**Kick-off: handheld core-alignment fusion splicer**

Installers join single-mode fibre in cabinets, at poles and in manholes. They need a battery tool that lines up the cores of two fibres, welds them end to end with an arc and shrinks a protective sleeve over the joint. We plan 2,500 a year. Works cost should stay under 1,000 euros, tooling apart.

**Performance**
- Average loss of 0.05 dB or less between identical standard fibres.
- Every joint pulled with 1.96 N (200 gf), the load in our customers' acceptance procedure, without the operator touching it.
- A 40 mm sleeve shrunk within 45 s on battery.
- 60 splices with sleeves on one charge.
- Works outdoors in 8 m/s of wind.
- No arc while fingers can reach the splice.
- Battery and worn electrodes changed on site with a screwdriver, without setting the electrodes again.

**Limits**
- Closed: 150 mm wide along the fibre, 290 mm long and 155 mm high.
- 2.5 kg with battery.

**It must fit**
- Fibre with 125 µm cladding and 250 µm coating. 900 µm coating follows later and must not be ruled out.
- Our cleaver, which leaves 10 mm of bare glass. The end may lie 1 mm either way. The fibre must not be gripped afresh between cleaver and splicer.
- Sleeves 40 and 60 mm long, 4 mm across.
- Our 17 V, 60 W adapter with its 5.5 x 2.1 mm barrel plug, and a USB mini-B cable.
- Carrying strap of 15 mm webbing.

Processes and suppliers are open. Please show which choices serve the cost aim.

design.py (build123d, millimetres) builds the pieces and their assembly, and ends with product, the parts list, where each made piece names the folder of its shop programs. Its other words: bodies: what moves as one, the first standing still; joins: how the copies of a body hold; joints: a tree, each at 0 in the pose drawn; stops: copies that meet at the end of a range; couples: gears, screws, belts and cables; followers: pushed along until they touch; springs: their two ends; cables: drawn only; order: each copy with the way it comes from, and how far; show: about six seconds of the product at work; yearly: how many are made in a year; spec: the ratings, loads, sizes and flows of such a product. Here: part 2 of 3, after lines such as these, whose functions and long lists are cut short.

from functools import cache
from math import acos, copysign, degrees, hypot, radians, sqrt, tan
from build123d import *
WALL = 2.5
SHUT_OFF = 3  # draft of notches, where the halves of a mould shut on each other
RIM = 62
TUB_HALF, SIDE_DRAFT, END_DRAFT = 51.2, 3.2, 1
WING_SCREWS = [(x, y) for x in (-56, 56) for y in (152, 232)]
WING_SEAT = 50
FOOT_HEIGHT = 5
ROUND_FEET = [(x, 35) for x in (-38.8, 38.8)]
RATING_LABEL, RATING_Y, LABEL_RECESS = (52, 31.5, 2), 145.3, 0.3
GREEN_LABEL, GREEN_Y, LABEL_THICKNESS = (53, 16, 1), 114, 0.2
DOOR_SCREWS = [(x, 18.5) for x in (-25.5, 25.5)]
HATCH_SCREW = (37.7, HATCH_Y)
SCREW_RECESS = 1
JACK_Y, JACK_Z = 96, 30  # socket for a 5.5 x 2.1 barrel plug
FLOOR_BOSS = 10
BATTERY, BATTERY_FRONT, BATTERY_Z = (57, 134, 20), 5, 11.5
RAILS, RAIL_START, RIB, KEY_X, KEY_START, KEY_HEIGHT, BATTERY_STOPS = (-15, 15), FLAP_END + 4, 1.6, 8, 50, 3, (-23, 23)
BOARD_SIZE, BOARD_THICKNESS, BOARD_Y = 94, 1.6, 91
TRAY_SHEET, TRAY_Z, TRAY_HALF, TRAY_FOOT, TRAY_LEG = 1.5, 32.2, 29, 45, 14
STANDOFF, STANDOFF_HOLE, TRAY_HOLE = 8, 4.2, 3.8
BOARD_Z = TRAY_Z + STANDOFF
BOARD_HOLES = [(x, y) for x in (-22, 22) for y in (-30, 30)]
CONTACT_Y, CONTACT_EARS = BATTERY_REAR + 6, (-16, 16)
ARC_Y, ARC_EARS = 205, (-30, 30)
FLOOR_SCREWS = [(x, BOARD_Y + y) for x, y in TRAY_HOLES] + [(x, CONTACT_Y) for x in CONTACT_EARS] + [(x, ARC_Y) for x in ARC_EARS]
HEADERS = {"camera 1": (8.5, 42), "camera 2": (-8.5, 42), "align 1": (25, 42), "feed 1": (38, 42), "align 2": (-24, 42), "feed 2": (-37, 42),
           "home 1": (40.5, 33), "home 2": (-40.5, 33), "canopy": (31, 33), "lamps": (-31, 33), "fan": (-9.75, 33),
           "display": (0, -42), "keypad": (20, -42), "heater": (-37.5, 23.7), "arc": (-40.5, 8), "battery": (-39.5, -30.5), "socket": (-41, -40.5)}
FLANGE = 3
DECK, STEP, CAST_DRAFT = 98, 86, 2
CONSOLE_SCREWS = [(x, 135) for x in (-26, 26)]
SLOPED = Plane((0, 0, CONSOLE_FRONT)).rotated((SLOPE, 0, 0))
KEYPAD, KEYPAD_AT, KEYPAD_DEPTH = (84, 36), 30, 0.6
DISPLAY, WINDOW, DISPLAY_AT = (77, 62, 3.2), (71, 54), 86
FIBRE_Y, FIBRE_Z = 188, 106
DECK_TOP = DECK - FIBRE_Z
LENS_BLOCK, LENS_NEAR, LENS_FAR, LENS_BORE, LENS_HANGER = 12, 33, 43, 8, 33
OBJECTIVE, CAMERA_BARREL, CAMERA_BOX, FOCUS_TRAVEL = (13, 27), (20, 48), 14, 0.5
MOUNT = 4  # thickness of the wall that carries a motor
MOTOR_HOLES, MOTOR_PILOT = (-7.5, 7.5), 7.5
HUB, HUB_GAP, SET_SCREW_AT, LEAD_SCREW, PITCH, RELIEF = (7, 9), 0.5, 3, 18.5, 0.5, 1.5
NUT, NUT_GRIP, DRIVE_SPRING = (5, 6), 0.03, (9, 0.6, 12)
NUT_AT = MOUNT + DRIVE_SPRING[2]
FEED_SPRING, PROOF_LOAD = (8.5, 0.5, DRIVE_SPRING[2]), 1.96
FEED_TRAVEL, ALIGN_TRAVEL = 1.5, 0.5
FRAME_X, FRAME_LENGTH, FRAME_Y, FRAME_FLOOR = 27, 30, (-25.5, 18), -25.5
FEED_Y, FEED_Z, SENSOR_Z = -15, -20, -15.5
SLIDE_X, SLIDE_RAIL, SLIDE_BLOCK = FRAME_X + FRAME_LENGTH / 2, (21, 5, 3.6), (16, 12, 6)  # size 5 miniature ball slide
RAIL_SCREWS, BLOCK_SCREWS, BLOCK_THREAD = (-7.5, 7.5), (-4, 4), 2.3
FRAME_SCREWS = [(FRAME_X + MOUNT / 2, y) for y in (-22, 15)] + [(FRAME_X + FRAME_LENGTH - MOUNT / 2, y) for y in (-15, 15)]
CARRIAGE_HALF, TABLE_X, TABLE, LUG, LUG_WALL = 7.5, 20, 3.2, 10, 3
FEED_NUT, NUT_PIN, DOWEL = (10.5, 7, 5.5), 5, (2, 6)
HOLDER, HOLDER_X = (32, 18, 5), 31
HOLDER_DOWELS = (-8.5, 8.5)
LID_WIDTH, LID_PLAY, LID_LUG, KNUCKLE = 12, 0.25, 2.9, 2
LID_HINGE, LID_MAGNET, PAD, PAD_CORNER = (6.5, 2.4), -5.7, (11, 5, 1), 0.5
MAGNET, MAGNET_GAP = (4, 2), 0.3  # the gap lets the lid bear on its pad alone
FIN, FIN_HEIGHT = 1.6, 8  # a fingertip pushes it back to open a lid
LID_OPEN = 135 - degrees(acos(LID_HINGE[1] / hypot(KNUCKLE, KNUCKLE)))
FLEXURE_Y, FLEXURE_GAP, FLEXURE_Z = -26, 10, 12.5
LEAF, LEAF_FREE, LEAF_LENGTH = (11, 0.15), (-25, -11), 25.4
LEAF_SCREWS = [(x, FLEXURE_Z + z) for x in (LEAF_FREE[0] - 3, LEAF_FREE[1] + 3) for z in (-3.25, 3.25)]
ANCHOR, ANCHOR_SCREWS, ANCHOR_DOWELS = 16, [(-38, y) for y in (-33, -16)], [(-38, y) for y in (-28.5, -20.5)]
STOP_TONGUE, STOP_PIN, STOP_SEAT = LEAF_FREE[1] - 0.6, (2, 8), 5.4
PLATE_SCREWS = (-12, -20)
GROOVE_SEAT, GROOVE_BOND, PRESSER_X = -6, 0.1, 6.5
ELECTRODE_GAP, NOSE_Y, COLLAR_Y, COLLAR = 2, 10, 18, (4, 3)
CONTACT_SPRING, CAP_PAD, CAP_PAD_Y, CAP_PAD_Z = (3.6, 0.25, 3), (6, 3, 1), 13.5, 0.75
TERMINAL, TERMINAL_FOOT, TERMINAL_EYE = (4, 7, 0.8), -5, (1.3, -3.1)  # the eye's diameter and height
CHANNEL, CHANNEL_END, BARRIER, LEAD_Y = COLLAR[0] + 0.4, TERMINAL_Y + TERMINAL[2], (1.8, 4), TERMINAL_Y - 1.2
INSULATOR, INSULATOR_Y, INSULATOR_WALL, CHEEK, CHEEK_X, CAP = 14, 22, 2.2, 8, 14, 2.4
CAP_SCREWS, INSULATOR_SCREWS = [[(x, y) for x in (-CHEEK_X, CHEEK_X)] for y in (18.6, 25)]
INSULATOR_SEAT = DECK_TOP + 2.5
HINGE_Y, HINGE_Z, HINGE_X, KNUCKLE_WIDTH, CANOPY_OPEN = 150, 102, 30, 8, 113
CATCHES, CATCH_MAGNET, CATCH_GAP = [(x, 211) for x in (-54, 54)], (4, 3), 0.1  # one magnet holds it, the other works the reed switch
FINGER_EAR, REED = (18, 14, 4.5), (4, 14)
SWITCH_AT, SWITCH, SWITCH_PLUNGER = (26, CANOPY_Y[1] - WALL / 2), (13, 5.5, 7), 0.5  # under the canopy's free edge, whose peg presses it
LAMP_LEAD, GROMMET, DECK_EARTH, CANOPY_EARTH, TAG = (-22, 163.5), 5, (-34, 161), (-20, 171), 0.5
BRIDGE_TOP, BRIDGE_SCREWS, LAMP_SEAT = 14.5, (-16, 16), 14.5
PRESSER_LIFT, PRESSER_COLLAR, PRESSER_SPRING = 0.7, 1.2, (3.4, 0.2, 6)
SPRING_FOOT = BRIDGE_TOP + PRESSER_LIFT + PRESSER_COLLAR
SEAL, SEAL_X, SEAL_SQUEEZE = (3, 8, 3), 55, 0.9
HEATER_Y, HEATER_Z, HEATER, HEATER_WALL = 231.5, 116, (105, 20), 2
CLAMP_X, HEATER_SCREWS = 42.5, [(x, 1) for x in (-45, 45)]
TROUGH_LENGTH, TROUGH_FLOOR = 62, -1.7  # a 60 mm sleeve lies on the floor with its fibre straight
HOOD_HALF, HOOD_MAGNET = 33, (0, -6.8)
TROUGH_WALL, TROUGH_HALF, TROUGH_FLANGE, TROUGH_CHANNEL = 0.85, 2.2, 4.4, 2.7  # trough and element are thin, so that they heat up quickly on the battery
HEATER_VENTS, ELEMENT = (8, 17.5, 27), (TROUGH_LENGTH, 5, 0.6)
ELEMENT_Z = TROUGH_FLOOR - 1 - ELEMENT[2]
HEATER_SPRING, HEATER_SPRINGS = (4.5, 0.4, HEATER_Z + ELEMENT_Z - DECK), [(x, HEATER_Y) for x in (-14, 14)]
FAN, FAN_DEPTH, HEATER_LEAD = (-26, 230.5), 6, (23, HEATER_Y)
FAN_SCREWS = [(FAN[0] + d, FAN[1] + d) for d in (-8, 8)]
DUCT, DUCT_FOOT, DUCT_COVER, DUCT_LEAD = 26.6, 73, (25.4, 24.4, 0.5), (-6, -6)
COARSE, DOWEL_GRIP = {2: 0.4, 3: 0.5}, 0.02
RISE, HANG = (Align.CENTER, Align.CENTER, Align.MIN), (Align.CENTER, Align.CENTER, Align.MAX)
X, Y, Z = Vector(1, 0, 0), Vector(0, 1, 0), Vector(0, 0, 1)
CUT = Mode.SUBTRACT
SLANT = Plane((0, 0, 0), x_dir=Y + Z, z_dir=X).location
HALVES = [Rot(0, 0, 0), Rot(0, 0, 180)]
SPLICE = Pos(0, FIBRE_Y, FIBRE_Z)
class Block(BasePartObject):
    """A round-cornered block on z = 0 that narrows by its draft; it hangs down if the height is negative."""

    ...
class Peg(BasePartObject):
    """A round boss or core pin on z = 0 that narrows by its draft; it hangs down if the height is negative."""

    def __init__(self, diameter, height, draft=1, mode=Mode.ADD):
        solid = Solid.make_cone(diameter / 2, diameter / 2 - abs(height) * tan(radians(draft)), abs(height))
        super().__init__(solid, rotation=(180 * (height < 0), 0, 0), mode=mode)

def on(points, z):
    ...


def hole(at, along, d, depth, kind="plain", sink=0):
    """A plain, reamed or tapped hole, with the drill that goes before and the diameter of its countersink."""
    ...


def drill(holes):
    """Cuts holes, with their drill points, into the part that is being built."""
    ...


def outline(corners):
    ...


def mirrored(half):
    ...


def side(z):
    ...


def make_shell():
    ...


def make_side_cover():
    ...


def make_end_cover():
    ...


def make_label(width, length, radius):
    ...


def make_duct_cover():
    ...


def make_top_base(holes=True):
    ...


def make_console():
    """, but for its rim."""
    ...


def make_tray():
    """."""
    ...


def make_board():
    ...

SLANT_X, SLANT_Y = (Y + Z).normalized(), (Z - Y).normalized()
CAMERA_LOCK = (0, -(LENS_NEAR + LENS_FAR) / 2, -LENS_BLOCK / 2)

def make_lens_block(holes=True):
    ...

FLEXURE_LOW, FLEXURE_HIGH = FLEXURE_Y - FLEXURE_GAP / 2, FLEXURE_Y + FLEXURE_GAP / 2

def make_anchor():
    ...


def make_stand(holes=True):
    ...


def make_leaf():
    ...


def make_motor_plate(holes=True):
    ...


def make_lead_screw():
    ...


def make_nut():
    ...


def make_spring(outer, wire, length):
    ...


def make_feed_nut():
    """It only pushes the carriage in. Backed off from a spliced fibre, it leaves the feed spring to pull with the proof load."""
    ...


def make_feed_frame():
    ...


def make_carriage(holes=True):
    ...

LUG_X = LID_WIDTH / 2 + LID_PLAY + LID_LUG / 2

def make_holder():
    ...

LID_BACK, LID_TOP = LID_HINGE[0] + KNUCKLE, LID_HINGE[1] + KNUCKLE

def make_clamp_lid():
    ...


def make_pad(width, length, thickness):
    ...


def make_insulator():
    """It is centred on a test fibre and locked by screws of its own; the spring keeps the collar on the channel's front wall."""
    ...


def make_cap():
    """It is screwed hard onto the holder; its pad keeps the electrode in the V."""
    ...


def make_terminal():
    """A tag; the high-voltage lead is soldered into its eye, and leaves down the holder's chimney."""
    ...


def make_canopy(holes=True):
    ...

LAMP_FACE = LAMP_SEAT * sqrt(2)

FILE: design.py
BRIDGE_SECTION = mirrored([(LAMP_FACE - BRIDGE_TOP, BRIDGE_TOP, 0.5), (13.5, LAMP_FACE - 13.5, 0.4), (11.7, LAMP_FACE - 15.3, 0.4), (LAMP_FACE - BRIDGE_TOP + 0.4, BRIDGE_TOP - 4, 0.5)])
BRIDGE_LENGTH = 2 * BRIDGE_SCREWS[1] + 8

BRIDGE_HOLES = [*[hole((x, 0, BRIDGE_TOP), -Z, 2.2, 4) for x in BRIDGE_SCREWS], *[hole((x, 0, BRIDGE_TOP), -Z, 3, 5, "ream") for x in (-PRESSER_X, PRESSER_X)],
                *[hole(way * LAMP_SEAT, -way, 3.1, 3.5) for way in (SLANT_X, SLANT_Y)]]


def make_bridge(holes=True):
    """Of plastic, as it hangs over the bare electrodes."""
    with BuildPart() as p:
        with BuildSketch(Plane.YZ):
            outline(BRIDGE_SECTION)
        extrude(amount=BRIDGE_LENGTH, both=True)
        Block(BRIDGE_LENGTH, BRIDGE_LENGTH, BRIDGE_TOP + 1, 1, mode=Mode.INTERSECT)
        drill(BRIDGE_HOLES if holes else [])
    return p.part


PRESSER_PROFILE = [(1.4, 0), (1.4, SPRING_FOOT - PRESSER_COLLAR), (2.5, SPRING_FOOT - PRESSER_COLLAR), (2.5, SPRING_FOOT), (1.4, SPRING_FOOT), (1.4, SPRING_FOOT + 3)]


def make_presser():
    with BuildPart() as p:
        with BuildSketch(Plane.XZ):
            outline([(0, 0), *PRESSER_PROFILE, (0, PRESSER_PROFILE[-1][1])])
        revolve(axis=Axis.Z)
    return p.part


# Sleeve heater

HEATER_HEIGHT = HEATER_Z - DECK
HEATER_MAGNETS = [(x, LID_MAGNET) for x in (-CLAMP_X, CLAMP_X)]
HEATER_PIN = CLAMP_X + LUG_X + LID_LUG / 2
HEATER_HOLES = [hole((way * HEATER_PIN, *LID_HINGE), -X * way, 2, 2 * LUG_X + LID_LUG + 1, "ream") for way in (-1, 1)]


@cache
def heater_form(inset, edge=0):
    with BuildPart() as p:
        with Locations((0, 0.5, -HEATER_HEIGHT)):
            Block(HEATER[0] - 2 * inset, HEATER[1] - 2 * inset, HEATER_HEIGHT - inset, 1.2, 1.5, edge)
    return p.part


def heater_room():
    """The inside, rounded but for the ledges on which the magnets sit, with the notches by which the fan's air leaves."""
    with BuildPart() as p:
        with on([HOOD_MAGNET, *HEATER_MAGNETS], 0):
            Block(MAGNET[0] + 0.6, 2 * MAGNET[0], -2 * HEATER_WALL, 0.5)
        add(heater_form(HEATER_WALL), mode=Mode.INTERSECT)
        add(heater_form(HEATER_WALL, HEATER_WALL / 2))
        with on([(x, HEATER[1] / 2) for x in HEATER_VENTS], -HEATER_HEIGHT):
            Block(7, 6, 6, 1, SHUT_OFF)
    return p.part


def make_heater_body(holes=True):
    with BuildPart() as p:
        add(heater_form(0))
        add(heater_room(), mode=CUT)
        with on([(way * (TROUGH_LENGTH / 2 + 1), 0.5) for way in (-1, 1)], -1):
            Block(1.3, HEATER[1] - 3, ELEMENT_Z, 0.3)
        with on(HEATER_SCREWS, -HEATER_WALL):
            Peg(6.2, HEATER_WALL - HEATER_HEIGHT, 0.5)
        with on(HEATER_SCREWS, -HEATER_HEIGHT):
            Peg(2.45, HEATER_HEIGHT - HEATER_WALL, 0.5, mode=CUT)
        Block(TROUGH_LENGTH + 0.6, 7, -HEATER_WALL, 0.2, mode=CUT)
        with on([(way * CLAMP_X + x, LID_HINGE[0]) for way in (-1, 1) for x in (-LUG_X, LUG_X)], 0):
            Block(LID_LUG, 5, 2 * LID_HINGE[1], 0.4, 0.5)
        with on(HEATER_MAGNETS, 0):
            Cylinder(MAGNET[0] / 2 + 0.1, HEATER_WALL, align=HANG, mode=CUT)
        with on([HOOD_MAGNET], 0):
            Cylinder(1.55, HEATER_WALL, align=HANG, mode=CUT)
        drill(HEATER_HOLES if holes else [])
    return p.part


TROUGH_SIDE, TROUGH_LIP, TROUGH_UNDER = TROUGH_HALF + TROUGH_WALL, TROUGH_CHANNEL + TROUGH_WALL, -HEATER_WALL - TROUGH_WALL
TROUGH_SECTION = mirrored([(TROUGH_HALF, TROUGH_FLOOR, 0.4), (TROUGH_HALF, 0.8, 0.4), (TROUGH_SIDE, 0.8, 0.4), (TROUGH_SIDE, -HEATER_WALL, 0.3),
                           (TROUGH_FLANGE, -HEATER_WALL, 0.3), (TROUGH_FLANGE, TROUGH_UNDER, 0.3), (TROUGH_LIP, TROUGH_UNDER),
                           (TROUGH_LIP, ELEMENT_Z - 1, 0.3), (TROUGH_CHANNEL, ELEMENT_Z - 1, 0.3), (TROUGH_CHANNEL, ELEMENT_Z + ELEMENT[2])])


def make_trough():
    """Two springs press the element under its floor and its flanges under the body's top, so both are free to grow."""
    with BuildPart() as p:
        with BuildSketch(Plane.YZ):
            outline(TROUGH_SECTION)
        extrude(amount=TROUGH_LENGTH / 2, both=True)
    return p.part


HOOD_HOLES = [hole((way * HOOD_HALF, *LID_HINGE), -X * way, 2.1, 9) for way in (-1, 1)]


def make_heater_lid(holes=True):
    with BuildPart() as p:
        with BuildSketch(Plane.YZ):
            outline([(LID_BACK, LID_TOP), (-10.5, LID_TOP), (-10.4, 2.8), (-9, 2.8), (-8.9, 0), (3.5, 0),
                     (4.1, LID_HINGE[1] - KNUCKLE), (LID_BACK - 0.05, LID_HINGE[1] - KNUCKLE, KNUCKLE)])
        extrude(amount=HOOD_HALF, both=True)
        with Locations((0, 0, LID_TOP)):
            Block(2 * HOOD_HALF, 30, -LID_TOP, 1, mode=Mode.INTERSECT)
        for x, y, width, length in ((0, -0.2, TROUGH_LENGTH + 1, 8.6), (-17, -5, 28, 5), (17, -5, 28, 5), (0, 5, 44, 4)):
            with Locations((x, y, 0)):
                Block(width, length, LID_TOP - 1.5, 0.8, 2, mode=CUT)
        Block(2 * HOOD_HALF + 4, 3, 1, 0.5, 10, mode=CUT)
        with Locations((0, LID_HINGE[0], LID_TOP)):
            Block(30, FIN, FIN_HEIGHT, 0.6)
        with on([HOOD_MAGNET], 0):
            Cylinder(1.55, 2, align=RISE, mode=CUT)
        drill(HOOD_HOLES if holes else [])
    return p.part


# Bought parts

def pan_screw(d, length):
    """ISO 7045, or a tapping screw with the same head."""
    head, high = {2: (4, 1.6), 2.9: (5.5, 2.4), 3: (5.6, 2.4)}[d]
    with BuildPart() as p:
        Cylinder(head / 2, high, align=RISE)
        fillet(p.edges().sort_by(Axis.Z)[-1], 0.5 * high)
        Cylinder(d / 2, length, align=HANG)
        with Locations((0, 0, high)), PolarLocations(0, 2, angular_range=180):
            Box(0.5 * head, 0.12 * head, 0.55 * high, align=HANG, mode=CUT)
    return p.part


def socket_screw(d, length, head):
    """A "cap" (ISO 4762), "sunk" (ISO 10642) or "set" screw (ISO 4026)."""
    with BuildPart() as p:
        Cylinder(d / 2, length, align=HANG)
        if head == "cap":
            Cylinder(0.95 * d, d, align=RISE)
        if head == "sunk":
            Cone(d / 2, 1.115 * d, 0.615 * d, align=HANG)
        with BuildSketch(p.faces().sort_by(Axis.Z)[-1]):
            RegularPolygon((0.25 if head == "set" else 0.38) * d, 6)
        extrude(amount=-0.4 * d, mode=CUT)
    return p.part


def disc(outer, height, bore=0):
    """Pins, magnets, washers, inserts and standoffs."""
    with BuildPart() as p:
        Cylinder(outer / 2, abs(height), align=RISE if height > 0 else HANG)
        if bore:
            Hole(bore / 2)
    return p.part


def knurled_pin():
    with BuildPart() as p:
        Cylinder(0.99, 26, align=RISE)
        Cylinder(1.04, 2.5, align=RISE)
    return p.part


def rubber_foot():
    """Its stem plugs the screw well, and pulls out for service."""
    with BuildPart() as p:
        Cylinder(5, 3, align=HANG)
        fillet(p.edges().sort_by(Axis.Z)[0], 0.6)
        Cylinder(3.9, 5, align=RISE)
    return p.part


def earth_tag():
    with BuildPart() as p:
        with BuildSketch():
            Circle(2.3)
            Rectangle(2.4, 7, align=(Align.CENTER, Align.MIN))
            Circle(1.1, mode=CUT)
        extrude(amount=TAG)
    return p.part


def canopy_switch():
    """Drawn with its plunger pressed; free, it rises 1.5 and stays below the deck's surface."""
    with BuildPart() as p:
        Box(*SWITCH, align=HANG)
        Cylinder(0.8, SWITCH_PLUNGER, align=RISE)
    return p.part


def slide_rail():
    """Tapped from below."""
    with BuildPart() as p:
        Box(*SLIDE_RAIL, align=RISE)
        with Locations(*[(x, 0) for x in RAIL_SCREWS]):
            Hole(1)
    return p.part


def slide_block():
    with BuildPart() as p:
        with Locations((0, 0, SLIDE_BLOCK[2])):
            Box(*SLIDE_BLOCK[:2], SLIDE_BLOCK[2] - 1.5, align=HANG)
        Box(SLIDE_RAIL[0], SLIDE_RAIL[1] + 0.04, SLIDE_RAIL[2] + 0.02, align=RISE, mode=CUT)
        with on([(0, y) for y in BLOCK_SCREWS], SLIDE_BLOCK[2]):
            Cylinder(1, BLOCK_THREAD, align=HANG, mode=CUT)
    return p.part


def grommet():
    with BuildPart() as p:
        with BuildSketch(Plane.XZ):
            outline([(1.5, 1), (3.4, 1), (3.4, 0), (GROMMET / 2, 0), (GROMMET / 2, -FLANGE), (3.4, -FLANGE), (3.4, -FLANGE - 1), (1.5, -FLANGE - 1)])
        revolve(axis=Axis.Z)
    return p.part


def dc_socket():
    """For a 5.5 x 2.1 barrel plug."""
    with BuildPart() as p:
        Cylinder(5, 2, align=RISE)
        Cylinder(4, 8, align=HANG)
        Cylinder(3.25, 13, align=HANG)
        with Locations((0, 0, 2)):
            Cylinder(2.85, 10, align=HANG, mode=CUT)
        Cylinder(1, 8, align=HANG)
    return p.part


def socket_nut():
    with BuildPart() as p:
        with BuildSketch():
            RegularPolygon(6.5, 6, major_radius=False)
            Circle(4, mode=CUT)
        extrude(amount=4)
    return p.part


def motor():
    with BuildPart() as p:
        with BuildSketch():
            SlotOverall(19, 10)
            with Locations(*[(x, 0) for x in MOTOR_HOLES]):
                Circle(1.1, mode=CUT)
        extrude(amount=-1)
        Cylinder(5, 20, align=HANG)
        Cylinder(MOTOR_PILOT / 2 - 0.05, 1.5, align=RISE)
        Cylinder(1.52, 8, mode=CUT)
    return p.part

def motor_shaft():
    with BuildPart() as p:
        with Locations((0, 0, -4)):
            Cylinder(1.49, 14.5, align=RISE)
        with Locations((0, 1.5, 3)):
            Box(3, 1, 8, align=RISE, mode=CUT)
    return p.part

def camera():
    """A microscope that looks along -z at the origin; its own drive moves the objective to focus on each fibre."""
    with BuildPart() as p:
        with Locations((0, 0, CAMERA_BARREL[0])):
            Cylinder(LENS_BORE / 2 - 0.01, CAMERA_BARREL[1] - CAMERA_BARREL[0], align=RISE)
            Cylinder(3.3, OBJECTIVE[1] + FOCUS_TRAVEL - CAMERA_BARREL[0], align=RISE, mode=CUT)
        with Locations((0, 0, CAMERA_BARREL[1])):
            Box(CAMERA_BOX, CAMERA_BOX, CAMERA_BOX, align=RISE)
    return p.part


def objective():
    with BuildPart() as p:
        with BuildSketch(Plane.XZ):
            outline([(0, OBJECTIVE[0]), (2.8, OBJECTIVE[0]), (3.28, OBJECTIVE[0] + 3), (3.28, OBJECTIVE[1]), (0, OBJECTIVE[1])])
        revolve(axis=Axis.Z)
    return p.part


def v_groove():
    """Its 90 degree groove seats 125 micron cladding; behind the land it clears a 900 micron coating, and the fork leads the fibre in."""
    with BuildPart() as p:
        with Locations((7.5, 0, 0)):
            Box(9, 5, -GROOVE_SEAT - GROOVE_BOND, align=HANG)
        with Locations((11, 0, 0)):
            Box(2, 5, 2, align=RISE)
        with Locations((7.5, 0, 2 * sqrt(2) - 0.1), (13.5, 0, 2 * sqrt(2) - 0.8)):
            Box(10, 4, 4, rotation=(45, 0, 0), mode=CUT)
    return p.part


def electrode():
    with BuildPart() as p:
        with BuildSketch():
            outline([(0, ELECTRODE_GAP / 2), (1, 6), (1, COLLAR_Y), (COLLAR[0] / 2, COLLAR_Y), (COLLAR[0] / 2, COLLAR_Y + COLLAR[1]), (0, COLLAR_Y + COLLAR[1])])
        revolve(axis=Axis.Y)
    return p.part


def lamp():
    with BuildPart() as p:
        Cylinder(1.5, 5.15, align=RISE)
        fillet(p.edges().sort_by(Axis.Z)[-1], 1.35)
        Cylinder(1.9, 1, align=RISE)
        Box(3, 0.5, 4, align=HANG)
    return p.part


def fan():
    with BuildPart() as p:
        with BuildSketch():
            RectangleRounded(20, 20, 2)
            Circle(8.5, mode=CUT)
            Circle(4)
            with PolarLocations(6.3, 5):
                Rectangle(5.5, 1.5)
            with GridLocations(16, 16, 2, 2):
                Circle(1.1, mode=CUT)
        extrude(amount=-FAN_DEPTH)
    return p.part


def slab(width, length, height, radius=1, ears=()):
    """A boxed unit on z = 0, with screw ears if it has any."""
    with BuildPart() as p:
        with BuildSketch():
            RectangleRounded(width, length, radius)
        extrude(amount=height)
        if ears:
            with BuildSketch():
                SlotCenterToCenter(ears[1] - ears[0], 8)
                with Locations(*[(x, 0) for x in ears]):
                    Circle(1.6, mode=CUT)
            extrude(amount=TRAY_SHEET)
    return p.part


def battery():
    """It has a chamfered nose, a groove for the bay's key, and a rib to pull it by."""
    with BuildPart() as p:
        Box(*BATTERY, align=(Align.CENTER, Align.MIN, Align.MIN))
        fillet(p.edges().filter_by(Axis.Y), 4)
        chamfer(p.faces().sort_by(Axis.Y)[-1].edges(), 2.5)
        with Locations((KEY_X, 0, 0)):
            Box(RIB + 1.4, BATTERY[1], KEY_HEIGHT + 0.5, align=(Align.CENTER, Align.MIN, Align.MIN), mode=CUT)
        with Locations((0, 0, BATTERY[2])):
            Box(24, 3, 10, align=(Align.CENTER, Align.MIN, Align.MIN))
    return p.part


def battery_connector():
    with BuildPart() as p:
        add(slab(22, 10, 16, ears=CONTACT_EARS))
        with Locations(*[(x, -5.5, 11.5) for x in (-6, 0, 6)]):
            Box(2, 1, 7)
    return p.part


def keypad():
    with BuildPart() as p:
        add(slab(*KEYPAD, KEYPAD_DEPTH, 3))
        with Locations((0, 0, KEYPAD_DEPTH)):
            with GridLocations(13, 13, 3, 2):
                Block(10, 9, 0.7, 2, 30)
            with GridLocations(62, 16, 2, 2):
                Peg(12, 0.7, 30)
    return p.part


# Places

POSE = Plane((0, 0, 0), x_dir=-X, z_dir=Y).location
FLIP = Rot(180, 0, 0)
ALONG_X, ALONG_Y = Rot(0, 90, 0), Rot(-90, 0, 0)


def at(x, y, z):
    return POSE * Pos(x, y, z)


HEAD = POSE * SPLICE
STAGES = [HEAD * half for half in HALVES]
FLEXURES = [stage * SLANT for stage in STAGES]
FEED_DRIVES = [stage * Plane((FRAME_X, FEED_Y, FEED_Z), x_dir=Y, z_dir=X).location for stage in STAGES]
ALIGN_DRIVES = [f * Plane((0, -LENS_FAR - MOUNT, FLEXURE_Z), x_dir=X, z_dir=Y).location for f in FLEXURES]
DRIVES = FEED_DRIVES + ALIGN_DRIVES
CAMERAS = [f * Plane((0, 0, 0), x_dir=X, z_dir=-Y).location for f in FLEXURES]
LAMPS = [f * Plane((LAMP_SEAT + 1, 0, 0), x_dir=Z, z_dir=-X).location for f in FLEXURES]
LEAF_FACES = [Pos(0, FLEXURE_HIGH, FLEXURE_Z) * Rot(-90, 0, 0), Pos(0, FLEXURE_LOW, FLEXURE_Z) * Rot(90, 0, 0)]
OVEN = at(0, HEATER_Y, HEATER_Z)
HOLDERS = [HEAD * Pos(way * HOLDER_X, 0, 0) for way in (1, -1)]
CLAMPS = HOLDERS + [OVEN * Pos(way * CLAMP_X, 0, 0) for way in (1, -1)]
COVER_SCREWS = DOOR_SCREWS + [HATCH_SCREW]
SOCKET = at(side(JACK_Z), JACK_Y, JACK_Z) * Rot(0, 90 + SIDE_DRAFT, 0)
SENSORS = [stage * Pos(FRAME_X + MOUNT - 0.2, 0, SENSOR_Z) * ALONG_X for stage in STAGES]
SLIDES = [stage * Pos(SLIDE_X, 0, FRAME_FLOOR) for stage in STAGES]
REED_SWITCH = at(*CATCHES[1], DECK - 0.2)
EARTHS = [at(*DECK_EARTH, DECK - FLANGE) * FLIP, at(*CANOPY_EARTH, FIBRE_Z + BRIDGE_TOP) * FLIP]
DUCT_PLACE = at(FAN[0], FAN[1] - 0.4, DUCT_FOOT - DUCT_COVER[2])
SCREEN = POSE * SLOPED.location * Pos(0, DISPLAY_AT, -WALL - DISPLAY[2])
KEYS = POSE * SLOPED.location * Pos(0, KEYPAD_AT, -KEYPAD_DEPTH)

if __name__ == "__main__":
    assembly = Compound(children=[
        POSE * make_shell(),  # Shell-1
        POSE * make_end_cover(),  # End cover-1
        POSE * make_side_cover(),  # Side cover-1
        POSE * make_top_base(),  # Top base-1
        POSE * make_console(),  # Console-1
        at(0, RATING_Y, LABEL_RECESS) * make_label(*RATING_LABEL),  # Rating label-1
        at(0, GREEN_Y, 0) * make_label(*GREEN_LABEL),  # Compliance label-1
        *[at(x, y, 3 - FOOT_HEIGHT) * rubber_foot() for x, y in ROUND_FEET],  # Foot
        *[at(x, y, WALL) * FLIP * disc(4, -4, 3) for x, y in COVER_SCREWS],  # Insert
        *[at(x, y, SCREW_RECESS) * FLIP * disc(7, 0.5, 3.2) for x, y in COVER_SCREWS],  # Washer
        *[at(x, y, SCREW_RECESS - 0.5) * FLIP * pan_screw(3, 6) for x, y in COVER_SCREWS],  # Cover screw
        *[at(x, y, WING_SEAT) * FLIP * pan_screw(3, 8) for x, y in WING_SCREWS],  # Wing screw
        *[at(x, y, z) * FLIP * pan_screw(2.9, 9.5) for points, z in ((ROUND_FEET, RIM - WALL), (CONSOLE_SCREWS, STEP - FLANGE)) for x, y in points],  # Console screw
        SCREEN * slab(*DISPLAY),  # Display-1
        KEYS * keypad(),  # Keypad-1
        at(0, BOARD_Y, 0) * make_tray(),  # Board tray-1
        *[at(x, BOARD_Y + y, TRAY_Z) * disc(STANDOFF_HOLE, STANDOFF, 3) for x, y in BOARD_HOLES],  # Standoff
        at(0, BOARD_Y, BOARD_Z) * make_board(),  # Main board-1
        *[at(x, BOARD_Y + y, BOARD_Z + BOARD_THICKNESS) * pan_screw(3, 6) for x, y in BOARD_HOLES],  # Board screw
        *[at(x, y, FLOOR_BOSS + TRAY_SHEET) * pan_screw(2.9, 8) for x, y in FLOOR_SCREWS],  # Floor screw
        at(0, BATTERY_FRONT, BATTERY_Z) * battery(),  # Battery-1
        at(0, CONTACT_Y, FLOOR_BOSS) * battery_connector(),  # Battery connector-1
        at(0, ARC_Y, FLOOR_BOSS) * slab(50, 32, 22, ears=ARC_EARS),  # Arc transformer-1
        SOCKET * dc_socket(),  # DC socket-1
        SOCKET * Pos(0, 0, -WALL - 4) * socket_nut(),  # Socket nut-1
        HEAD * make_lens_block(),  # Lens block-1
        *[s * Pos(0, LENS_HANGER, DECK_TOP) * socket_screw(3, 8, "sunk") for s in STAGES],  # Hanger screw
        *[place * camera() for place in CAMERAS],  # Microscope camera
        *[place * objective() for place in CAMERAS],  # Microscope objective
        *[f * Pos(CAMERA_LOCK) * FLIP * socket_screw(2, 2, "set") for f in FLEXURES],  # Camera set screw
        *[f * Pos(x, y, (LENS_BLOCK - DOWEL[1]) / 2) * disc(*DOWEL) for f in FLEXURES for x, y in ANCHOR_DOWELS],  # Anchor dowel
        *[f * make_anchor() for f in FLEXURES],  # Flexure anchor
        *[f * Pos(x, y, LENS_BLOCK / 2 + ANCHOR) * socket_screw(2, 20, "cap") for f in FLEXURES for x, y in ANCHOR_SCREWS],  # Anchor screw
        *[f * Pos(STOP_TONGUE - STOP_SEAT, FLEXURE_Y, FLEXURE_Z) * ALONG_X * disc(*STOP_PIN) for f in FLEXURES],  # Stop pin
        *[f * face * make_leaf() for f in FLEXURES for face in LEAF_FACES],  # Leaf spring
        *[f * face * Pos(x, z - FLEXURE_Z, LEAF[1]) * socket_screw(2, 4, "cap") for f in FLEXURES for face in LEAF_FACES for x, z in LEAF_SCREWS],  # Leaf screw
        *[f * make_stand() for f in FLEXURES],  # Stand
        *[s * v_groove() for s in STAGES],  # V-groove
        *[f * Pos(0, -LENS_FAR, 0) * Rot(90, 0, 0) * make_motor_plate() for f in FLEXURES],  # Motor plate
        *[c * Pos(x, 0, LENS_FAR + MOUNT) * pan_screw(2, 8) for c in CAMERAS for x in PLATE_SCREWS],  # Plate screw
        *[d * motor() for d in FEED_DRIVES],  # Feed motor
        *[d * motor_shaft() for d in FEED_DRIVES],  # Feed motor shaft
        *[d * motor() for d in ALIGN_DRIVES],  # Align motor
        *[d * motor_shaft() for d in ALIGN_DRIVES],  # Align motor shaft
        *[d * Pos(x, 0, -1) * FLIP * pan_screw(2, 5) for d in DRIVES for x in MOTOR_HOLES],  # Motor screw
        *[d * Pos(0, 0, MOUNT + HUB_GAP) * make_lead_screw() for d in DRIVES],  # Lead screw
        *[d * Pos(0, HUB[0] / 2, MOUNT + HUB_GAP + SET_SCREW_AT) * Rot(-90, 0, 0) * socket_screw(2, 2.5, "set") for d in DRIVES],  # Hub set screw
        *[d * Pos(0, 0, NUT_AT) * make_nut() for d in ALIGN_DRIVES],  # Lead nut
        *[d * Pos(0, 0, MOUNT) * make_spring(*DRIVE_SPRING) for d in ALIGN_DRIVES],  # Drive spring
        *[d * Pos(0, 0, NUT_AT + LUG_WALL) * make_feed_nut() for d in FEED_DRIVES],  # Feed nut
        *[d * Pos(NUT_PIN, 0, NUT_AT) * disc(*STOP_PIN) for d in FEED_DRIVES],  # Nut pin
        *[d * Pos(0, 0, MOUNT) * make_spring(*FEED_SPRING) for d in FEED_DRIVES],  # Feed spring
        *[s * make_feed_frame() for s in STAGES],  # Feed frame
        *[s * Pos(x, y, DECK_TOP) * socket_screw(2, 6, "sunk") for s in STAGES for x, y in FRAME_SCREWS],  # Frame screw
        *[place * slide_rail() for place in SLIDES],  # Slide rail
        *[place * slide_block() for place in SLIDES],  # Slide block
        *[place * Pos(x, 0, -3) * FLIP * pan_screw(2, 6) for place in SLIDES for x in RAIL_SCREWS],  # Rail screw
        *[s * make_carriage() for s in STAGES],  # Carriage
        *[s * Pos(SLIDE_X, y, -HOLDER[2]) * socket_screw(2, 16, "sunk") for s in STAGES for y in BLOCK_SCREWS],  # Carriage screw
        *[place * disc(4, -8) for place in SENSORS],  # Sensor
        REED_SWITCH * disc(REED[0], -REED[1]),  # Reed switch-1
        at(*SWITCH_AT, DECK - FLANGE) * canopy_switch(),  # Canopy switch-1
        *[h * make_holder() for h in HOLDERS],  # Fibre holder
        *[h * Pos(x, 0, -HOLDER[2] - TABLE) * disc(*DOWEL) for h in HOLDERS for x in HOLDER_DOWELS],  # Holder dowel
        *[h * Pos(0, 0, -HOLDER[2]) * FLIP * disc(*MAGNET) for h in HOLDERS],  # Carriage magnet
        *[h * Pos(0, 0, CATCH_GAP - HOLDER[2]) * disc(*MAGNET) for h in HOLDERS],  # Holder magnet
        *[h * Pos(-9, *LID_HINGE) * ALONG_X * disc(2, 18) for h in HOLDERS],  # Holder pin
        *[c * make_clamp_lid() for c in CLAMPS],  # Clamp lid
        *[c * make_pad(*PAD) for c in CLAMPS],  # Clamp pad
        *[c * Pos(0, LID_MAGNET, MAGNET_GAP) * disc(*MAGNET) for c in CLAMPS],  # Lid magnet
        *[c * Pos(0, LID_MAGNET) * FLIP * disc(*MAGNET) for c in CLAMPS],  # Seat magnet
        *[s * make_insulator() for s in STAGES],  # Electrode holder
        *[s * Pos(x, y, 0) * disc(3, -4, 2) for s in STAGES for x, y in CAP_SCREWS],  # Cap insert
        *[s * Pos(x, y, INSULATOR_SEAT) * pan_screw(2, 6) for s in STAGES for x, y in INSULATOR_SCREWS],  # Holder screw
        *[s * Pos(0, CHANNEL_END, TERMINAL_FOOT + TERMINAL[1] / 2) * Rot(90, 0, 0) * make_terminal() for s in STAGES],  # Electrode terminal
        *[s * Pos(0, COLLAR_Y + COLLAR[1], 0) * ALONG_Y * make_spring(*CONTACT_SPRING) for s in STAGES],  # Contact spring
        *[s * electrode() for s in STAGES],  # Electrode
        *[s * make_cap() for s in STAGES],  # Electrode cap
        *[s * Pos(0, CAP_PAD_Y, CAP_PAD_Z) * make_pad(*CAP_PAD) for s in STAGES],  # Electrode pad
        *[s * Pos(x, y, CAP) * pan_screw(2, 6) for s in STAGES for x, y in CAP_SCREWS],  # Cap screw
        *[at(x, y, DECK) * grommet() for x, y in (LAMP_LEAD, HEATER_LEAD)],  # Grommet
        POSE * make_canopy(),  # Canopy-1
        *[at(way * (HINGE_X - 7.7), HINGE_Y, HINGE_Z) * Rot(0, 90 * way, 0) * disc(3, 14) for way in (1, -1)],  # Canopy pin
        *[at(way * HINGE_X, HINGE_Y, HINGE_Z) * Rot(0, 90 * way, 0) * disc(7, 0.5, 3.2) for way in (1, -1)],  # Wave washer
        *[at(x, y, DECK + CATCH_GAP) * disc(*MAGNET) for x, y in CATCHES],  # Canopy magnet
        at(*CATCHES[0], DECK) * FLIP * disc(*CATCH_MAGNET),  # Deck magnet-1
        *[place * earth_tag() for place in EARTHS],  # Earth tag
        *[place * Pos(0, 0, TAG) * pan_screw(2, 4) for place in EARTHS],  # Earth screw
        *[s * Pos(SEAL_X - 1.8, 0, SEAL[2] / 2 - SEAL_SQUEEZE) * ALONG_X * make_pad(SEAL[2], SEAL[1], SEAL[0]) for s in STAGES],  # Wind seal
        HEAD * make_bridge(),  # Presser bridge-1
        *[HEAD * Pos(x, 0, BRIDGE_TOP - 4) * FLIP * pan_screw(2, 8) for x in BRIDGE_SCREWS],  # Bridge screw
        *[s * Pos(PRESSER_X, 0, 0) * make_presser() for s in STAGES],  # Presser
        *[s * Pos(PRESSER_X, 0, SPRING_FOOT) * make_spring(*PRESSER_SPRING) for s in STAGES],  # Presser spring
        *[place * lamp() for place in LAMPS],  # Backlight
        OVEN * make_heater_body(),  # Heater body-1
        OVEN * make_trough(),  # Heater trough-1
        OVEN * Pos(0, 0, ELEMENT_Z) * slab(*ELEMENT, 0.3),  # Heater element-1
        *[at(x, y, DECK) * make_spring(*HEATER_SPRING) for x, y in HEATER_SPRINGS],  # Heater spring
        *[at(x, HEATER_Y + y, DECK - FLANGE) * FLIP * pan_screw(2.9, 9.5) for x, y in HEATER_SCREWS],  # Heater screw
        OVEN * make_heater_lid(),  # Heater lid-1

        *[OVEN * Pos(*HOOD_MAGNET) * Rot(turn, 0, 0) * disc(3, 2) for turn in (0, 180)],  # Hood magnet
        *[OVEN * Pos(way * HEATER_PIN, *LID_HINGE) * Rot(0, -90 * way, 0) * knurled_pin() for way in (1, -1)],  # Heater pin
        at(*FAN, DECK - FLANGE) * fan(),  # Fan-1

        *[at(x, y, DECK - FLANGE - FAN_DEPTH) * FLIP * pan_screw(2, 8) for x, y in FAN_SCREWS],  # Fan screw
        DUCT_PLACE * make_duct_cover(),  # Duct cover-1
    ])


def point(place, x=0, y=0, z=0):
    return [round(v, 3) for v in (place * Pos(x, y, z)).position]


def way(place, direction):
    return [round(v, 5) for v in (place * Pos(direction)).position - place.position]


def copies(name, *numbers):
    return [f"{name}-{n}" for n in numbers]


def put(names, place=None, direction=Z, travel=30):
    step = {"put": [names] if isinstance(names, str) else names}
    return step | {"from": way(place, direction), "travel": travel} if place else step


def group(name, *steps):
    return {"group": name, "steps": list(steps)}


def cable(d, *route, on_canopy=0):
    """A lead through places or points of the layout; the first ones may ride on the canopy."""
    spots = [(p if isinstance(p, Location) else at(*p)).position for p in route]
    return {"d": d, "finish": "black rubber", "through": [
        ["canopy" if i < on_canopy else "frame", point(Pos(p)), point(Pos((spots[min(i + 1, len(spots) - 1)] - spots[max(i - 1, 0)]).normalized()))] for i, p in enumerate(spots)]}


def plug(header, pin=0):
    x, y = HEADERS[header]
    return [(x + pin, BOARD_Y + y, BOARD_Z + BOARD_THICKNESS + z) for z in (13, 5)]


def looped(header, pin=0):
    """The way into a header by a service loop over the board."""
    x, y = HEADERS[header]
    return [(x + pin - copysign(across, x), BOARD_Y + y - copysign(along, y), LOOP_Z + pin) for across, along in SERVICE_LOOP] + plug(header, pin)


def made(material, finish, **more):
    return {"material": material, "finish": finish, **more}


def unit(name, finish, material, grams):
    return {"bought": name, "finish": finish, "material": material, "grams": grams}


def tapped(points, start, end):
    return {"threads": [{"male": False, "d": 2, "pitch": COARSE[2], "from": [x, y, start], "to": [x, y, end]} for x, y in points]}


CASE = made("PC-ABS V0", "#2b2e3f plastic")
CAST = made("aluminium A380", "#a9b3bc paint")
BLACK, SPRING, INSULATING = made("aluminium 6061-T6", "black anodised aluminium"), made("stainless steel 304", "stainless steel"), made("PBT-GF30 V0", "black plastic")
MADE = {
    "Shell": CASE, "End cover": CASE, "Side cover": CASE, "Console": CASE, "Top base": CAST, "Canopy": CAST,
    "Rating label": made("PET", "#d5dae2 plastic"), "Compliance label": made("PET", "#70e67c plastic"),
    "Board tray": made("aluminium 5052-H32", "aluminium"), "Main board": made("FR4", "green plastic"),
    "Lens block": BLACK, "Flexure anchor": made("aluminium 6063-T6", "aluminium"), "Stand": BLACK, "Motor plate": made("aluminium 5052-H32", "aluminium"),
    "Leaf spring": made("stainless spring steel 301", "stainless steel", flexible=True),
    "Lead screw": made("stainless steel 303", "stainless steel", threads=[{"male": True, "d": 3, "pitch": PITCH, "from": [0, 0, HUB[1] + RELIEF], "to": [0, 0, LEAD_SCREW]}]),
    "Lead nut": made("brass C360", "brass", threads=[{"male": False, "d": 3, "pitch": PITCH, "from": [0, 0, 0], "to": [0, 0, NUT[1]]}]),
    "Feed nut": made("brass C360", "brass", threads=[{"male": False, "d": 3, "pitch": PITCH, "from": [0, 0, 0], "to": [0, 0, FEED_NUT[2]]}]),
    "Drive spring": SPRING, "Feed spring": SPRING, "Presser spring": SPRING, "Contact spring": SPRING, "Heater spring": SPRING,
    "Feed frame": made("aluminium 6063-T6", "aluminium"), "Carriage": BLACK, "Fibre holder": BLACK, "Clamp lid": made("aluminium 6063-T6", "anodised aluminium"),
    "Clamp pad": made("silicone", "black rubber"), "Wind seal": made("foam", "black rubber"),
    "Electrode holder": INSULATING, "Electrode cap": INSULATING, "Electrode terminal": made("brass C260", "tin"), "Electrode pad": made("silicone", "black rubber"),
    "Presser bridge": made("PC V0", "black plastic"), "Presser": made("acetal (POM)", "white plastic"), "Duct cover": made("PC V0", "black plastic"),
    "Heater body": made("PPS-GF40", "black plastic"), "Heater trough": made("aluminium 6063-T6", "aluminium"), "Heater lid": made("PPSU", "#7a5a2e plastic")}
STANDARD = {
    "Insert": "INSERT M3x4", "Washer": "ISO7089 M3", "Cover screw": "ISO7045 M3x6", "Wing screw": "ISO7045 M3x8", "Console screw": "TAPPING 2.9x9.5",
    "Standoff": "STANDOFF M3x8", "Board screw": "ISO7045 M3x6", "Floor screw": "TAPPING 2.9x8", "DC socket": "JACK 5.5x2.1", "Socket nut": "ISO4035 M8x1",
    "Hanger screw": "ISO10642 M3x8", "Camera set screw": "ISO4026 M2x2", "Anchor screw": "ISO4762 M2x20", "Anchor dowel": "ISO2338 2x6", "Stop pin": "ISO2338 2x8", "Leaf screw": "ISO4762 M2x4",
    "Plate screw": "ISO7045 M2x8", "Motor screw": "ISO7045 M2x5", "Hub set screw": "ISO4026 M2x2.5", "Frame screw": "ISO10642 M2x6", "Rail screw": "ISO7045 M2x6",
    "Carriage screw": "ISO10642 M2x16", "Nut pin": "ISO2338 2x8", "Holder dowel": "ISO2338 2x6", "Holder pin": "ISO2338 2x18",
    **dict.fromkeys(("Lid magnet", "Seat magnet", "Holder magnet", "Carriage magnet", "Canopy magnet"), "MAGNET 4x2"), "Deck magnet": "MAGNET 4x3",
    "Holder screw": "ISO7045 M2x6", "Cap insert": "INSERT M2x4", "Cap screw": "ISO7045 M2x6", "Earth screw": "ISO7045 M2x4",
    "Canopy pin": "ISO2338 3x14", "Wave washer": "DIN137 M3", "Bridge screw": "ISO7045 M2x8", "Backlight": "LED 3", "Heater screw": "TAPPING 2.9x9.5", "Fan screw": "ISO7045 M2x8"}
MICROSCOPE = "microscope with CMOS camera and piezo focus drive, 1 mm travel, 3.3 V 0.5 W"
SLIDE = "miniature ball slide, size 5, preloaded, rail 21 long"
MOTOR = "geared stepper motor 10 mm 5 V 0.6 W, 20 steps, 1:64"  # a quarter step moves a nut 0.1 micron
UNITS = {
    "Display": unit("3.5 inch transflective LCD module with cover glass 3.3 V 0.4 W", "#16222e plastic", "glass", 40),
    "Foot": unit("push-in rubber foot 10 x 3 for a 7.5 mm hole", "black rubber", "rubber", 0.6),
    "Keypad": unit("membrane keypad, 3 x 3 matrix and power key", "#8d949c plastic", "PET", 5),
    "Battery": unit("lithium-ion battery pack 11.1 V 5.2 Ah with protection and thermistor", "black plastic", "ABS", 300),
    "Battery connector": unit("battery connector, 3 spring blades, 5 A", "black plastic", "PA6", 4),
    "Arc transformer": unit("potted arc transformer with multiplier, ballast and centre tap 12 V 12 W", "black plastic", "PBT-GF30", 80),
    "Microscope camera": unit(MICROSCOPE, "black paint", "aluminium", 14), "Microscope objective": unit(MICROSCOPE, "black paint", "aluminium", 2),
    "Slide rail": unit(SLIDE, "stainless steel", "stainless steel", 3) | tapped([(x, 0) for x in RAIL_SCREWS], 0, SLIDE_RAIL[2]),
    "Slide block": unit(SLIDE, "stainless steel", "stainless steel", 5) | tapped([(0, y) for y in BLOCK_SCREWS], SLIDE_BLOCK[2] - BLOCK_THREAD, SLIDE_BLOCK[2]),
    "V-groove": unit("zirconia V-groove block for 125 micron fibre", "#2f5fd0 plastic", "ceramic", 1.7),
    "Feed motor": unit(MOTOR, "steel", "steel", 9), "Feed motor shaft": unit(MOTOR, "steel", "steel", 1),
    "Align motor": unit(MOTOR, "steel", "steel", 9), "Align motor shaft": unit(MOTOR, "steel", "steel", 1),
    "Sensor": unit("reflective photo sensor 4 x 8 3.3 V", "black plastic", "PC", 0.5),
    "Reed switch": unit("potted reed switch 4 x 14, normally open", "black plastic", "PBT-GF30", 0.5),
    "Canopy switch": unit("sealed snap-action switch 13 x 5.5 x 7, normally open, 1.5 mm stroke, 0.75 N", "black plastic", "PBT-GF30", 1),
    "Earth tag": unit("toothed solder tag M2", "tin", "brass", 0.1),
    "Hood magnet": unit("samarium-cobalt magnet 3 x 2, 300 C", "chrome", "steel", 0.1),
    "Electrode": unit("tungsten electrode 2 x 20 with brass collar", "steel", "tungsten", 1.3),
    "Heater element": unit("ceramic heater 12 V 36 W with thermistor and thermal fuse", "white plastic", "ceramic", 1),
    "Heater pin": unit("knurled hinge pin 2 x 26 for plastics", "stainless steel", "stainless steel", 0.6),
    "Grommet": unit("cable grommet for a 5 mm hole", "black rubber", "rubber", 0.1),
    "Fan": unit("fan 20 x 20 x 6 5 V 0.4 W 1.1 CFM", "black plastic", "PBT-GF30", 3)}

BODIES = {"frame": ["Shell-1"], "canopy": ["Canopy-1", "Presser bridge-1", "Earth tag-2", "Earth screw-2", *[c for n in ("Canopy magnet", "Wind seal", "Bridge screw", "Backlight", "Presser spring") for c in copies(n, 1, 2)]],
          "heater lid": ["Heater lid-1", "Hood magnet-1"]}
# The leaves are tightened with a feeler between stand and anchor. The V-grooves are bonded last, in line on a gauge wire, in a jig that stands in the lens bores.
# On the heater, magnets and pads are bonded with a 250 C silicone adhesive, and the element lies against the trough in a film of 300 C heat paste.
JOINS = [["Rating label-1", "Shell-1", "glue"], ["Compliance label-1", "Shell-1", "glue"], ["Display-1", "Console-1", "glue"], ["Keypad-1", "Console-1", "glue"],
         *[[c, "Top base-1", "glue"] for c in ("Reed switch-1", "Canopy switch-1", "Deck magnet-1", "Duct cover-1")], ["Hood magnet-1", "Heater lid-1", "glue"], ["Hood magnet-2", "Heater body-1", "glue"],
         *[[c, "Shell-1", "press"] for c in copies("Insert", 1, 2, 3)], *[[c, "Board tray-1", "press"] for c in copies("Standoff", 1, 2, 3, 4)]]
# Wave washers brake the canopy, a magnet keeps it shut, and open it lies past centre.
JOINTS = [{"name": "canopy", "type": "hinge", "on": "frame", "moves": "canopy", "at": point(POSE, 0, HINGE_Y, HINGE_Z), "axis": way(POSE, X), "range": [0, CANOPY_OPEN],
           "holds_by": ["Wave washer-1", "Canopy-1"]},
          {"name": "heater lid", "type": "hinge", "on": "frame", "moves": "heater lid", "at": point(OVEN, 0, *LID_HINGE), "axis": way(POSE, -X), "range": [0, LID_OPEN],
           "holds_by": ["Hood magnet-1", "Hood magnet-2"]}]
STOPS = [{"joint": "canopy", "at": 0, "between": ["Canopy-1", "Top base-1"]}, {"joint": "canopy", "at": CANOPY_OPEN, "between": ["Canopy-1", "Console-1"]},
         {"joint": "heater lid", "at": LID_OPEN, "between": ["Heater lid-1", "Heater body-1"]}]
COUPLES, SPRINGS, FOLLOWERS, DRIVE_STEPS, LID_STEPS, FEED_STEPS, FLEXURE_STEPS, CAMERA_STEPS, ELECTRODE_STEPS = [[] for _ in range(9)]

# Each hub's set screw bears on the flat of its shaft and is locked with adhesive.
for n, d in enumerate(DRIVES, 1):
    feed = n < 3
    i, kind, travel = (n, "Feed", FEED_TRAVEL) if feed else (n - 2, "Align", ALIGN_TRAVEL)
    slider, nut, spring, stop = [f"{name}-{i}" for name in (("Carriage", "Feed nut", "Feed spring", "Feed frame") if feed else ("Stand", "Lead nut", "Drive spring", "Stop pin"))]
    slide, spin, turn = f"{kind.lower()} {i}", f"{kind.lower()} motor {i}", 360 * travel / PITCH
    driven = f"feed nut {i}" if feed else slide
    BODIES[spin], BODIES[slide] = [f"{kind} motor shaft-{i}", f"Lead screw-{n}", f"Hub set screw-{n}"], [slider]
    BODIES.setdefault(driven, []).append(nut)
    JOINTS += [{"name": spin, "type": "hinge", "on": "frame", "moves": spin, "at": point(d), "axis": way(d, Z), "range": [-turn, turn]},
               *[{"name": name, "type": "slide", "on": "frame", "moves": name, "at": point(d, z=NUT_AT), "axis": way(d, Z), "range": [-travel, travel]} for name in dict.fromkeys((driven, slide))]]
    STOPS += [{"joint": slide, "at": end, "between": [slider, stop]} for end in (-travel, travel)]
    if feed:
        FOLLOWERS.append({"joint": slide, "between": [slider, nut], "toward": 1})
        STOPS += [{"joint": driven, "at": -travel, "between": [nut, slider]}, {"joint": driven, "at": travel, "between": [nut, stop]}]
    else:
        JOINS.append([nut, slider, "press"])
        SPRINGS += [{"copy": f"Leaf spring-{k}", "from": ["frame", point(FLEXURES[i - 1] * face, LEAF_SCREWS[0][0])], "to": [slide, point(FLEXURES[i - 1] * face, LEAF_SCREWS[2][0])]}
                    for k, face in enumerate(LEAF_FACES, 2 * i - 1)]
    COUPLES.append({"follows": driven, "drive": spin, "ratio": -PITCH / 360, "between": [nut, f"Lead screw-{n}"]})
    SPRINGS.append({"copy": spring, "from": ["frame", point(d, z=MOUNT)], "to": [slide, point(d, z=NUT_AT)]})
    DRIVE_STEPS.append([
        group(f"drive {n}", put([f"{kind} motor-{i}", f"{kind} motor shaft-{i}"]), put(f"Lead screw-{n}", d, Z, 10), put(f"Hub set screw-{n}", d, Y, 5)),
        put(f"@drive {n}", d, -Z, 25), put(copies("Motor screw", 2 * n - 1, 2 * n), d, -Z, 8)])

# Magnets keep a lid shut; open it lies past centre. A fibre holder lifts off its dowels, to carry the fibre through stripper and cleaver.
for n, c in enumerate(CLAMPS, 1):
    seat, body = (f"Fibre holder-{n}", f"holder {n}") if n < 3 else ("Heater body-1", "frame")
    if n < 3:
        BODIES[body] = [seat, f"Holder pin-{n}", f"Seat magnet-{n}", f"Holder magnet-{n}"]
        JOINTS.append({"name": body, "type": "slide", "on": f"feed {n}", "moves": body, "at": point(c), "axis": way(c, Z), "range": [0, 15], "comes_out": True,
                       "holds_by": [f"Holder magnet-{n}", f"Carriage magnet-{n}"], "after": {"canopy": CANOPY_OPEN}})
    BODIES[f"clamp {n}"] = [f"Clamp lid-{n}", f"Clamp pad-{n}", f"Lid magnet-{n}"]
    JOINS += [[f"Clamp pad-{n}", f"Clamp lid-{n}", "glue"], [f"Lid magnet-{n}", f"Clamp lid-{n}", "glue"], [f"Seat magnet-{n}", seat, "glue"],
              [f"Holder pin-{n}" if n < 3 else f"Heater pin-{n - 2}", seat, "press"]]
    JOINTS.append({"name": f"clamp {n}", "type": "hinge", "on": body, "moves": f"clamp {n}", "at": point(c, 0, *LID_HINGE), "axis": way(c, -X), "range": [0, LID_OPEN],
                   "holds_by": [f"Lid magnet-{n}", f"Seat magnet-{n}"], **({"after": {"canopy": CANOPY_OPEN}} if n < 3 else {})})
    STOPS.append({"joint": f"clamp {n}", "at": LID_OPEN, "between": [f"Clamp lid-{n}", seat]})
    LID_STEPS.append([put(f"Seat magnet-{n}", c, Z, 8), group(f"lid {n}", put(f"Clamp lid-{n}"), put([f"Clamp pad-{n}", f"Lid magnet-{n}"], c, -Z, 5)), put(f"@lid {n}", c, Z, 10)])

for i, (s, f) in enumerate(zip(STAGES, FLEXURES), 1):
    pair, upper, lower = (2 * i - 1, 2 * i), range(8 * i - 7, 8 * i - 3), range(8 * i - 3, 8 * i + 1)
    BODIES[f"feed {i}"] += [f"Slide block-{i}", f"Nut pin-{i}", f"Carriage magnet-{i}", *copies("Carriage screw", *pair), *copies("Holder dowel", *pair)]
    BODIES[f"focus {i}"] = [f"Microscope objective-{i}"]
    BODIES[f"align {i}"] += [f"V-groove-{i}", *copies("Leaf screw", *upper[2:], *lower[2:])]
    BODIES[f"presser {i}"] = [f"Presser-{i}"]
    JOINS += [[f"Foot-{i}", "Shell-1", "press"], [f"V-groove-{i}", f"Stand-{i}", "glue"], [f"Stop pin-{i}", f"Flexure anchor-{i}", "press"], [f"Sensor-{i}", f"Feed frame-{i}", "glue"],
              *[[c, "Lens block-1", "press"] for c in copies("Anchor dowel", *pair)], *[[c, f"Carriage-{i}", "press"] for c in (*copies("Holder dowel", *pair), f"Nut pin-{i}")],
              [f"Carriage magnet-{i}", f"Carriage-{i}", "glue"], [f"Holder magnet-{i}", f"Fibre holder-{i}", "glue"],
              *[[c, f"Electrode holder-{i}", "press"] for c in copies("Cap insert", *pair)], [f"Electrode terminal-{i}", f"Electrode holder-{i}", "glue"],
              [f"Electrode pad-{i}", f"Electrode cap-{i}", "press"], [f"Canopy pin-{i}", "Top base-1", "press"], [f"Canopy magnet-{i}", "Canopy-1", "glue"],
              [f"Wind seal-{i}", "Canopy-1", "glue"], [f"Backlight-{i}", "Presser bridge-1", "glue"]]
    JOINTS.append({"name": f"focus {i}", "type": "slide", "on": "frame", "moves": f"focus {i}", "at": point(CAMERAS[i - 1], z=CAMERA_BARREL[0]), "axis": way(CAMERAS[i - 1], Z),
                   "range": [-FOCUS_TRAVEL, FOCUS_TRAVEL], "holds_by": [f"Microscope objective-{i}", f"Microscope camera-{i}"]})
    # A presser hangs on its collar; upward only its spring limits it, and the range ends at the thickest fibre
    JOINTS.append({"name": f"presser {i}", "type": "slide", "on": "canopy", "moves": f"presser {i}", "at": point(s, PRESSER_X), "axis": way(s, Z), "range": [-PRESSER_LIFT, 1]})
    FOLLOWERS.append({"joint": f"presser {i}", "between": [f"Presser-{i}", f"V-groove-{i}"], "toward": -1})
    SPRINGS.append({"copy": f"Presser spring-{i}", "from": [f"presser {i}", point(s, PRESSER_X, 0, SPRING_FOOT)], "to": ["canopy", point(s, PRESSER_X, 0, SPRING_FOOT + PRESSER_SPRING[2])]})
    FEED_STEPS += [
        group(f"carriage {i}", put(f"Carriage-{i}"), put([f"Carriage magnet-{i}", *copies("Holder dowel", *pair)], s, Z, 8), put(f"Nut pin-{i}", s, X, 10), put(f"Feed nut-{i}", s, X, 10)),
        group(f"feed {i}", put(f"Feed frame-{i}"), put([f"Slide rail-{i}", f"Slide block-{i}"], s, Z, 20), put(copies("Rail screw", *pair), s, -Z, 8),
              put(f"@carriage {i}", s, Z, 20), put(copies("Carriage screw", *pair), s, Z, 18), put(f"Feed spring-{i}", s, Z, 20), *DRIVE_STEPS[i - 1], put(f"Sensor-{i}", s, -X, 12)),
        put(f"@feed {i}", s, -Z, 55), put(copies("Frame screw", *range(4 * i - 3, 4 * i + 1)), s, Z, 10),
        group(f"holder {i}", put(f"Fibre holder-{i}"), put(f"Holder magnet-{i}", s, -Z, 5), *LID_STEPS[i - 1], put(f"Holder pin-{i}", s, X, 28)), put(f"@holder {i}", s, Z, 15)]
    FLEXURE_STEPS += [
        group(f"stand {i}", put(f"Stand-{i}"), put(f"Lead nut-{i}", f, -Y, 10)),
        group(f"flexure {i}", put(f"Flexure anchor-{i}"), put(f"Stop pin-{i}", f, X, 8), put(f"@stand {i}", f, X, 10),
              put(f"Leaf spring-{pair[0]}", f, Z, 14), put(copies("Leaf screw", *upper), f, Y, 6), put(f"Leaf spring-{pair[1]}", f, -Y, 5), put(copies("Leaf screw", *lower), f, -Y, 6)),
        put(copies("Anchor dowel", *pair), f, Z, 8), put(f"@flexure {i}", f, Z, 20), put(copies("Anchor screw", *pair), f, Z, 22), put(f"Drive spring-{i}", f, -Y, 15),
        group(f"align drive {i}", put(f"Motor plate-{i}"), *DRIVE_STEPS[i + 1]), put(f"@align drive {i}", f, -Y, 25), put(copies("Plate screw", *pair), f, -Y, 10)]
    CAMERA_STEPS += [put([f"Microscope camera-{i}", f"Microscope objective-{i}"], f, -Y, 40), put(f"Camera set screw-{i}", f, -Z, 4)]
    ELECTRODE_STEPS += [
        group(f"electrode holder {i}", put(f"Electrode holder-{i}"), put([f"Electrode terminal-{i}", *copies("Cap insert", *pair)], s, Z, 10)), put(f"@electrode holder {i}", s, Z, 18),
        put([f"Contact spring-{i}", *copies("Holder screw", *pair)], s, Z, 18), put(f"Electrode-{i}", s, Z, 18),
        group(f"cap {i}", put(f"Electrode cap-{i}"), put(f"Electrode pad-{i}", s, -Z, 4)), put(f"@cap {i}", s, Z, 18), put(copies("Cap screw", *pair), s, Z, 10)]
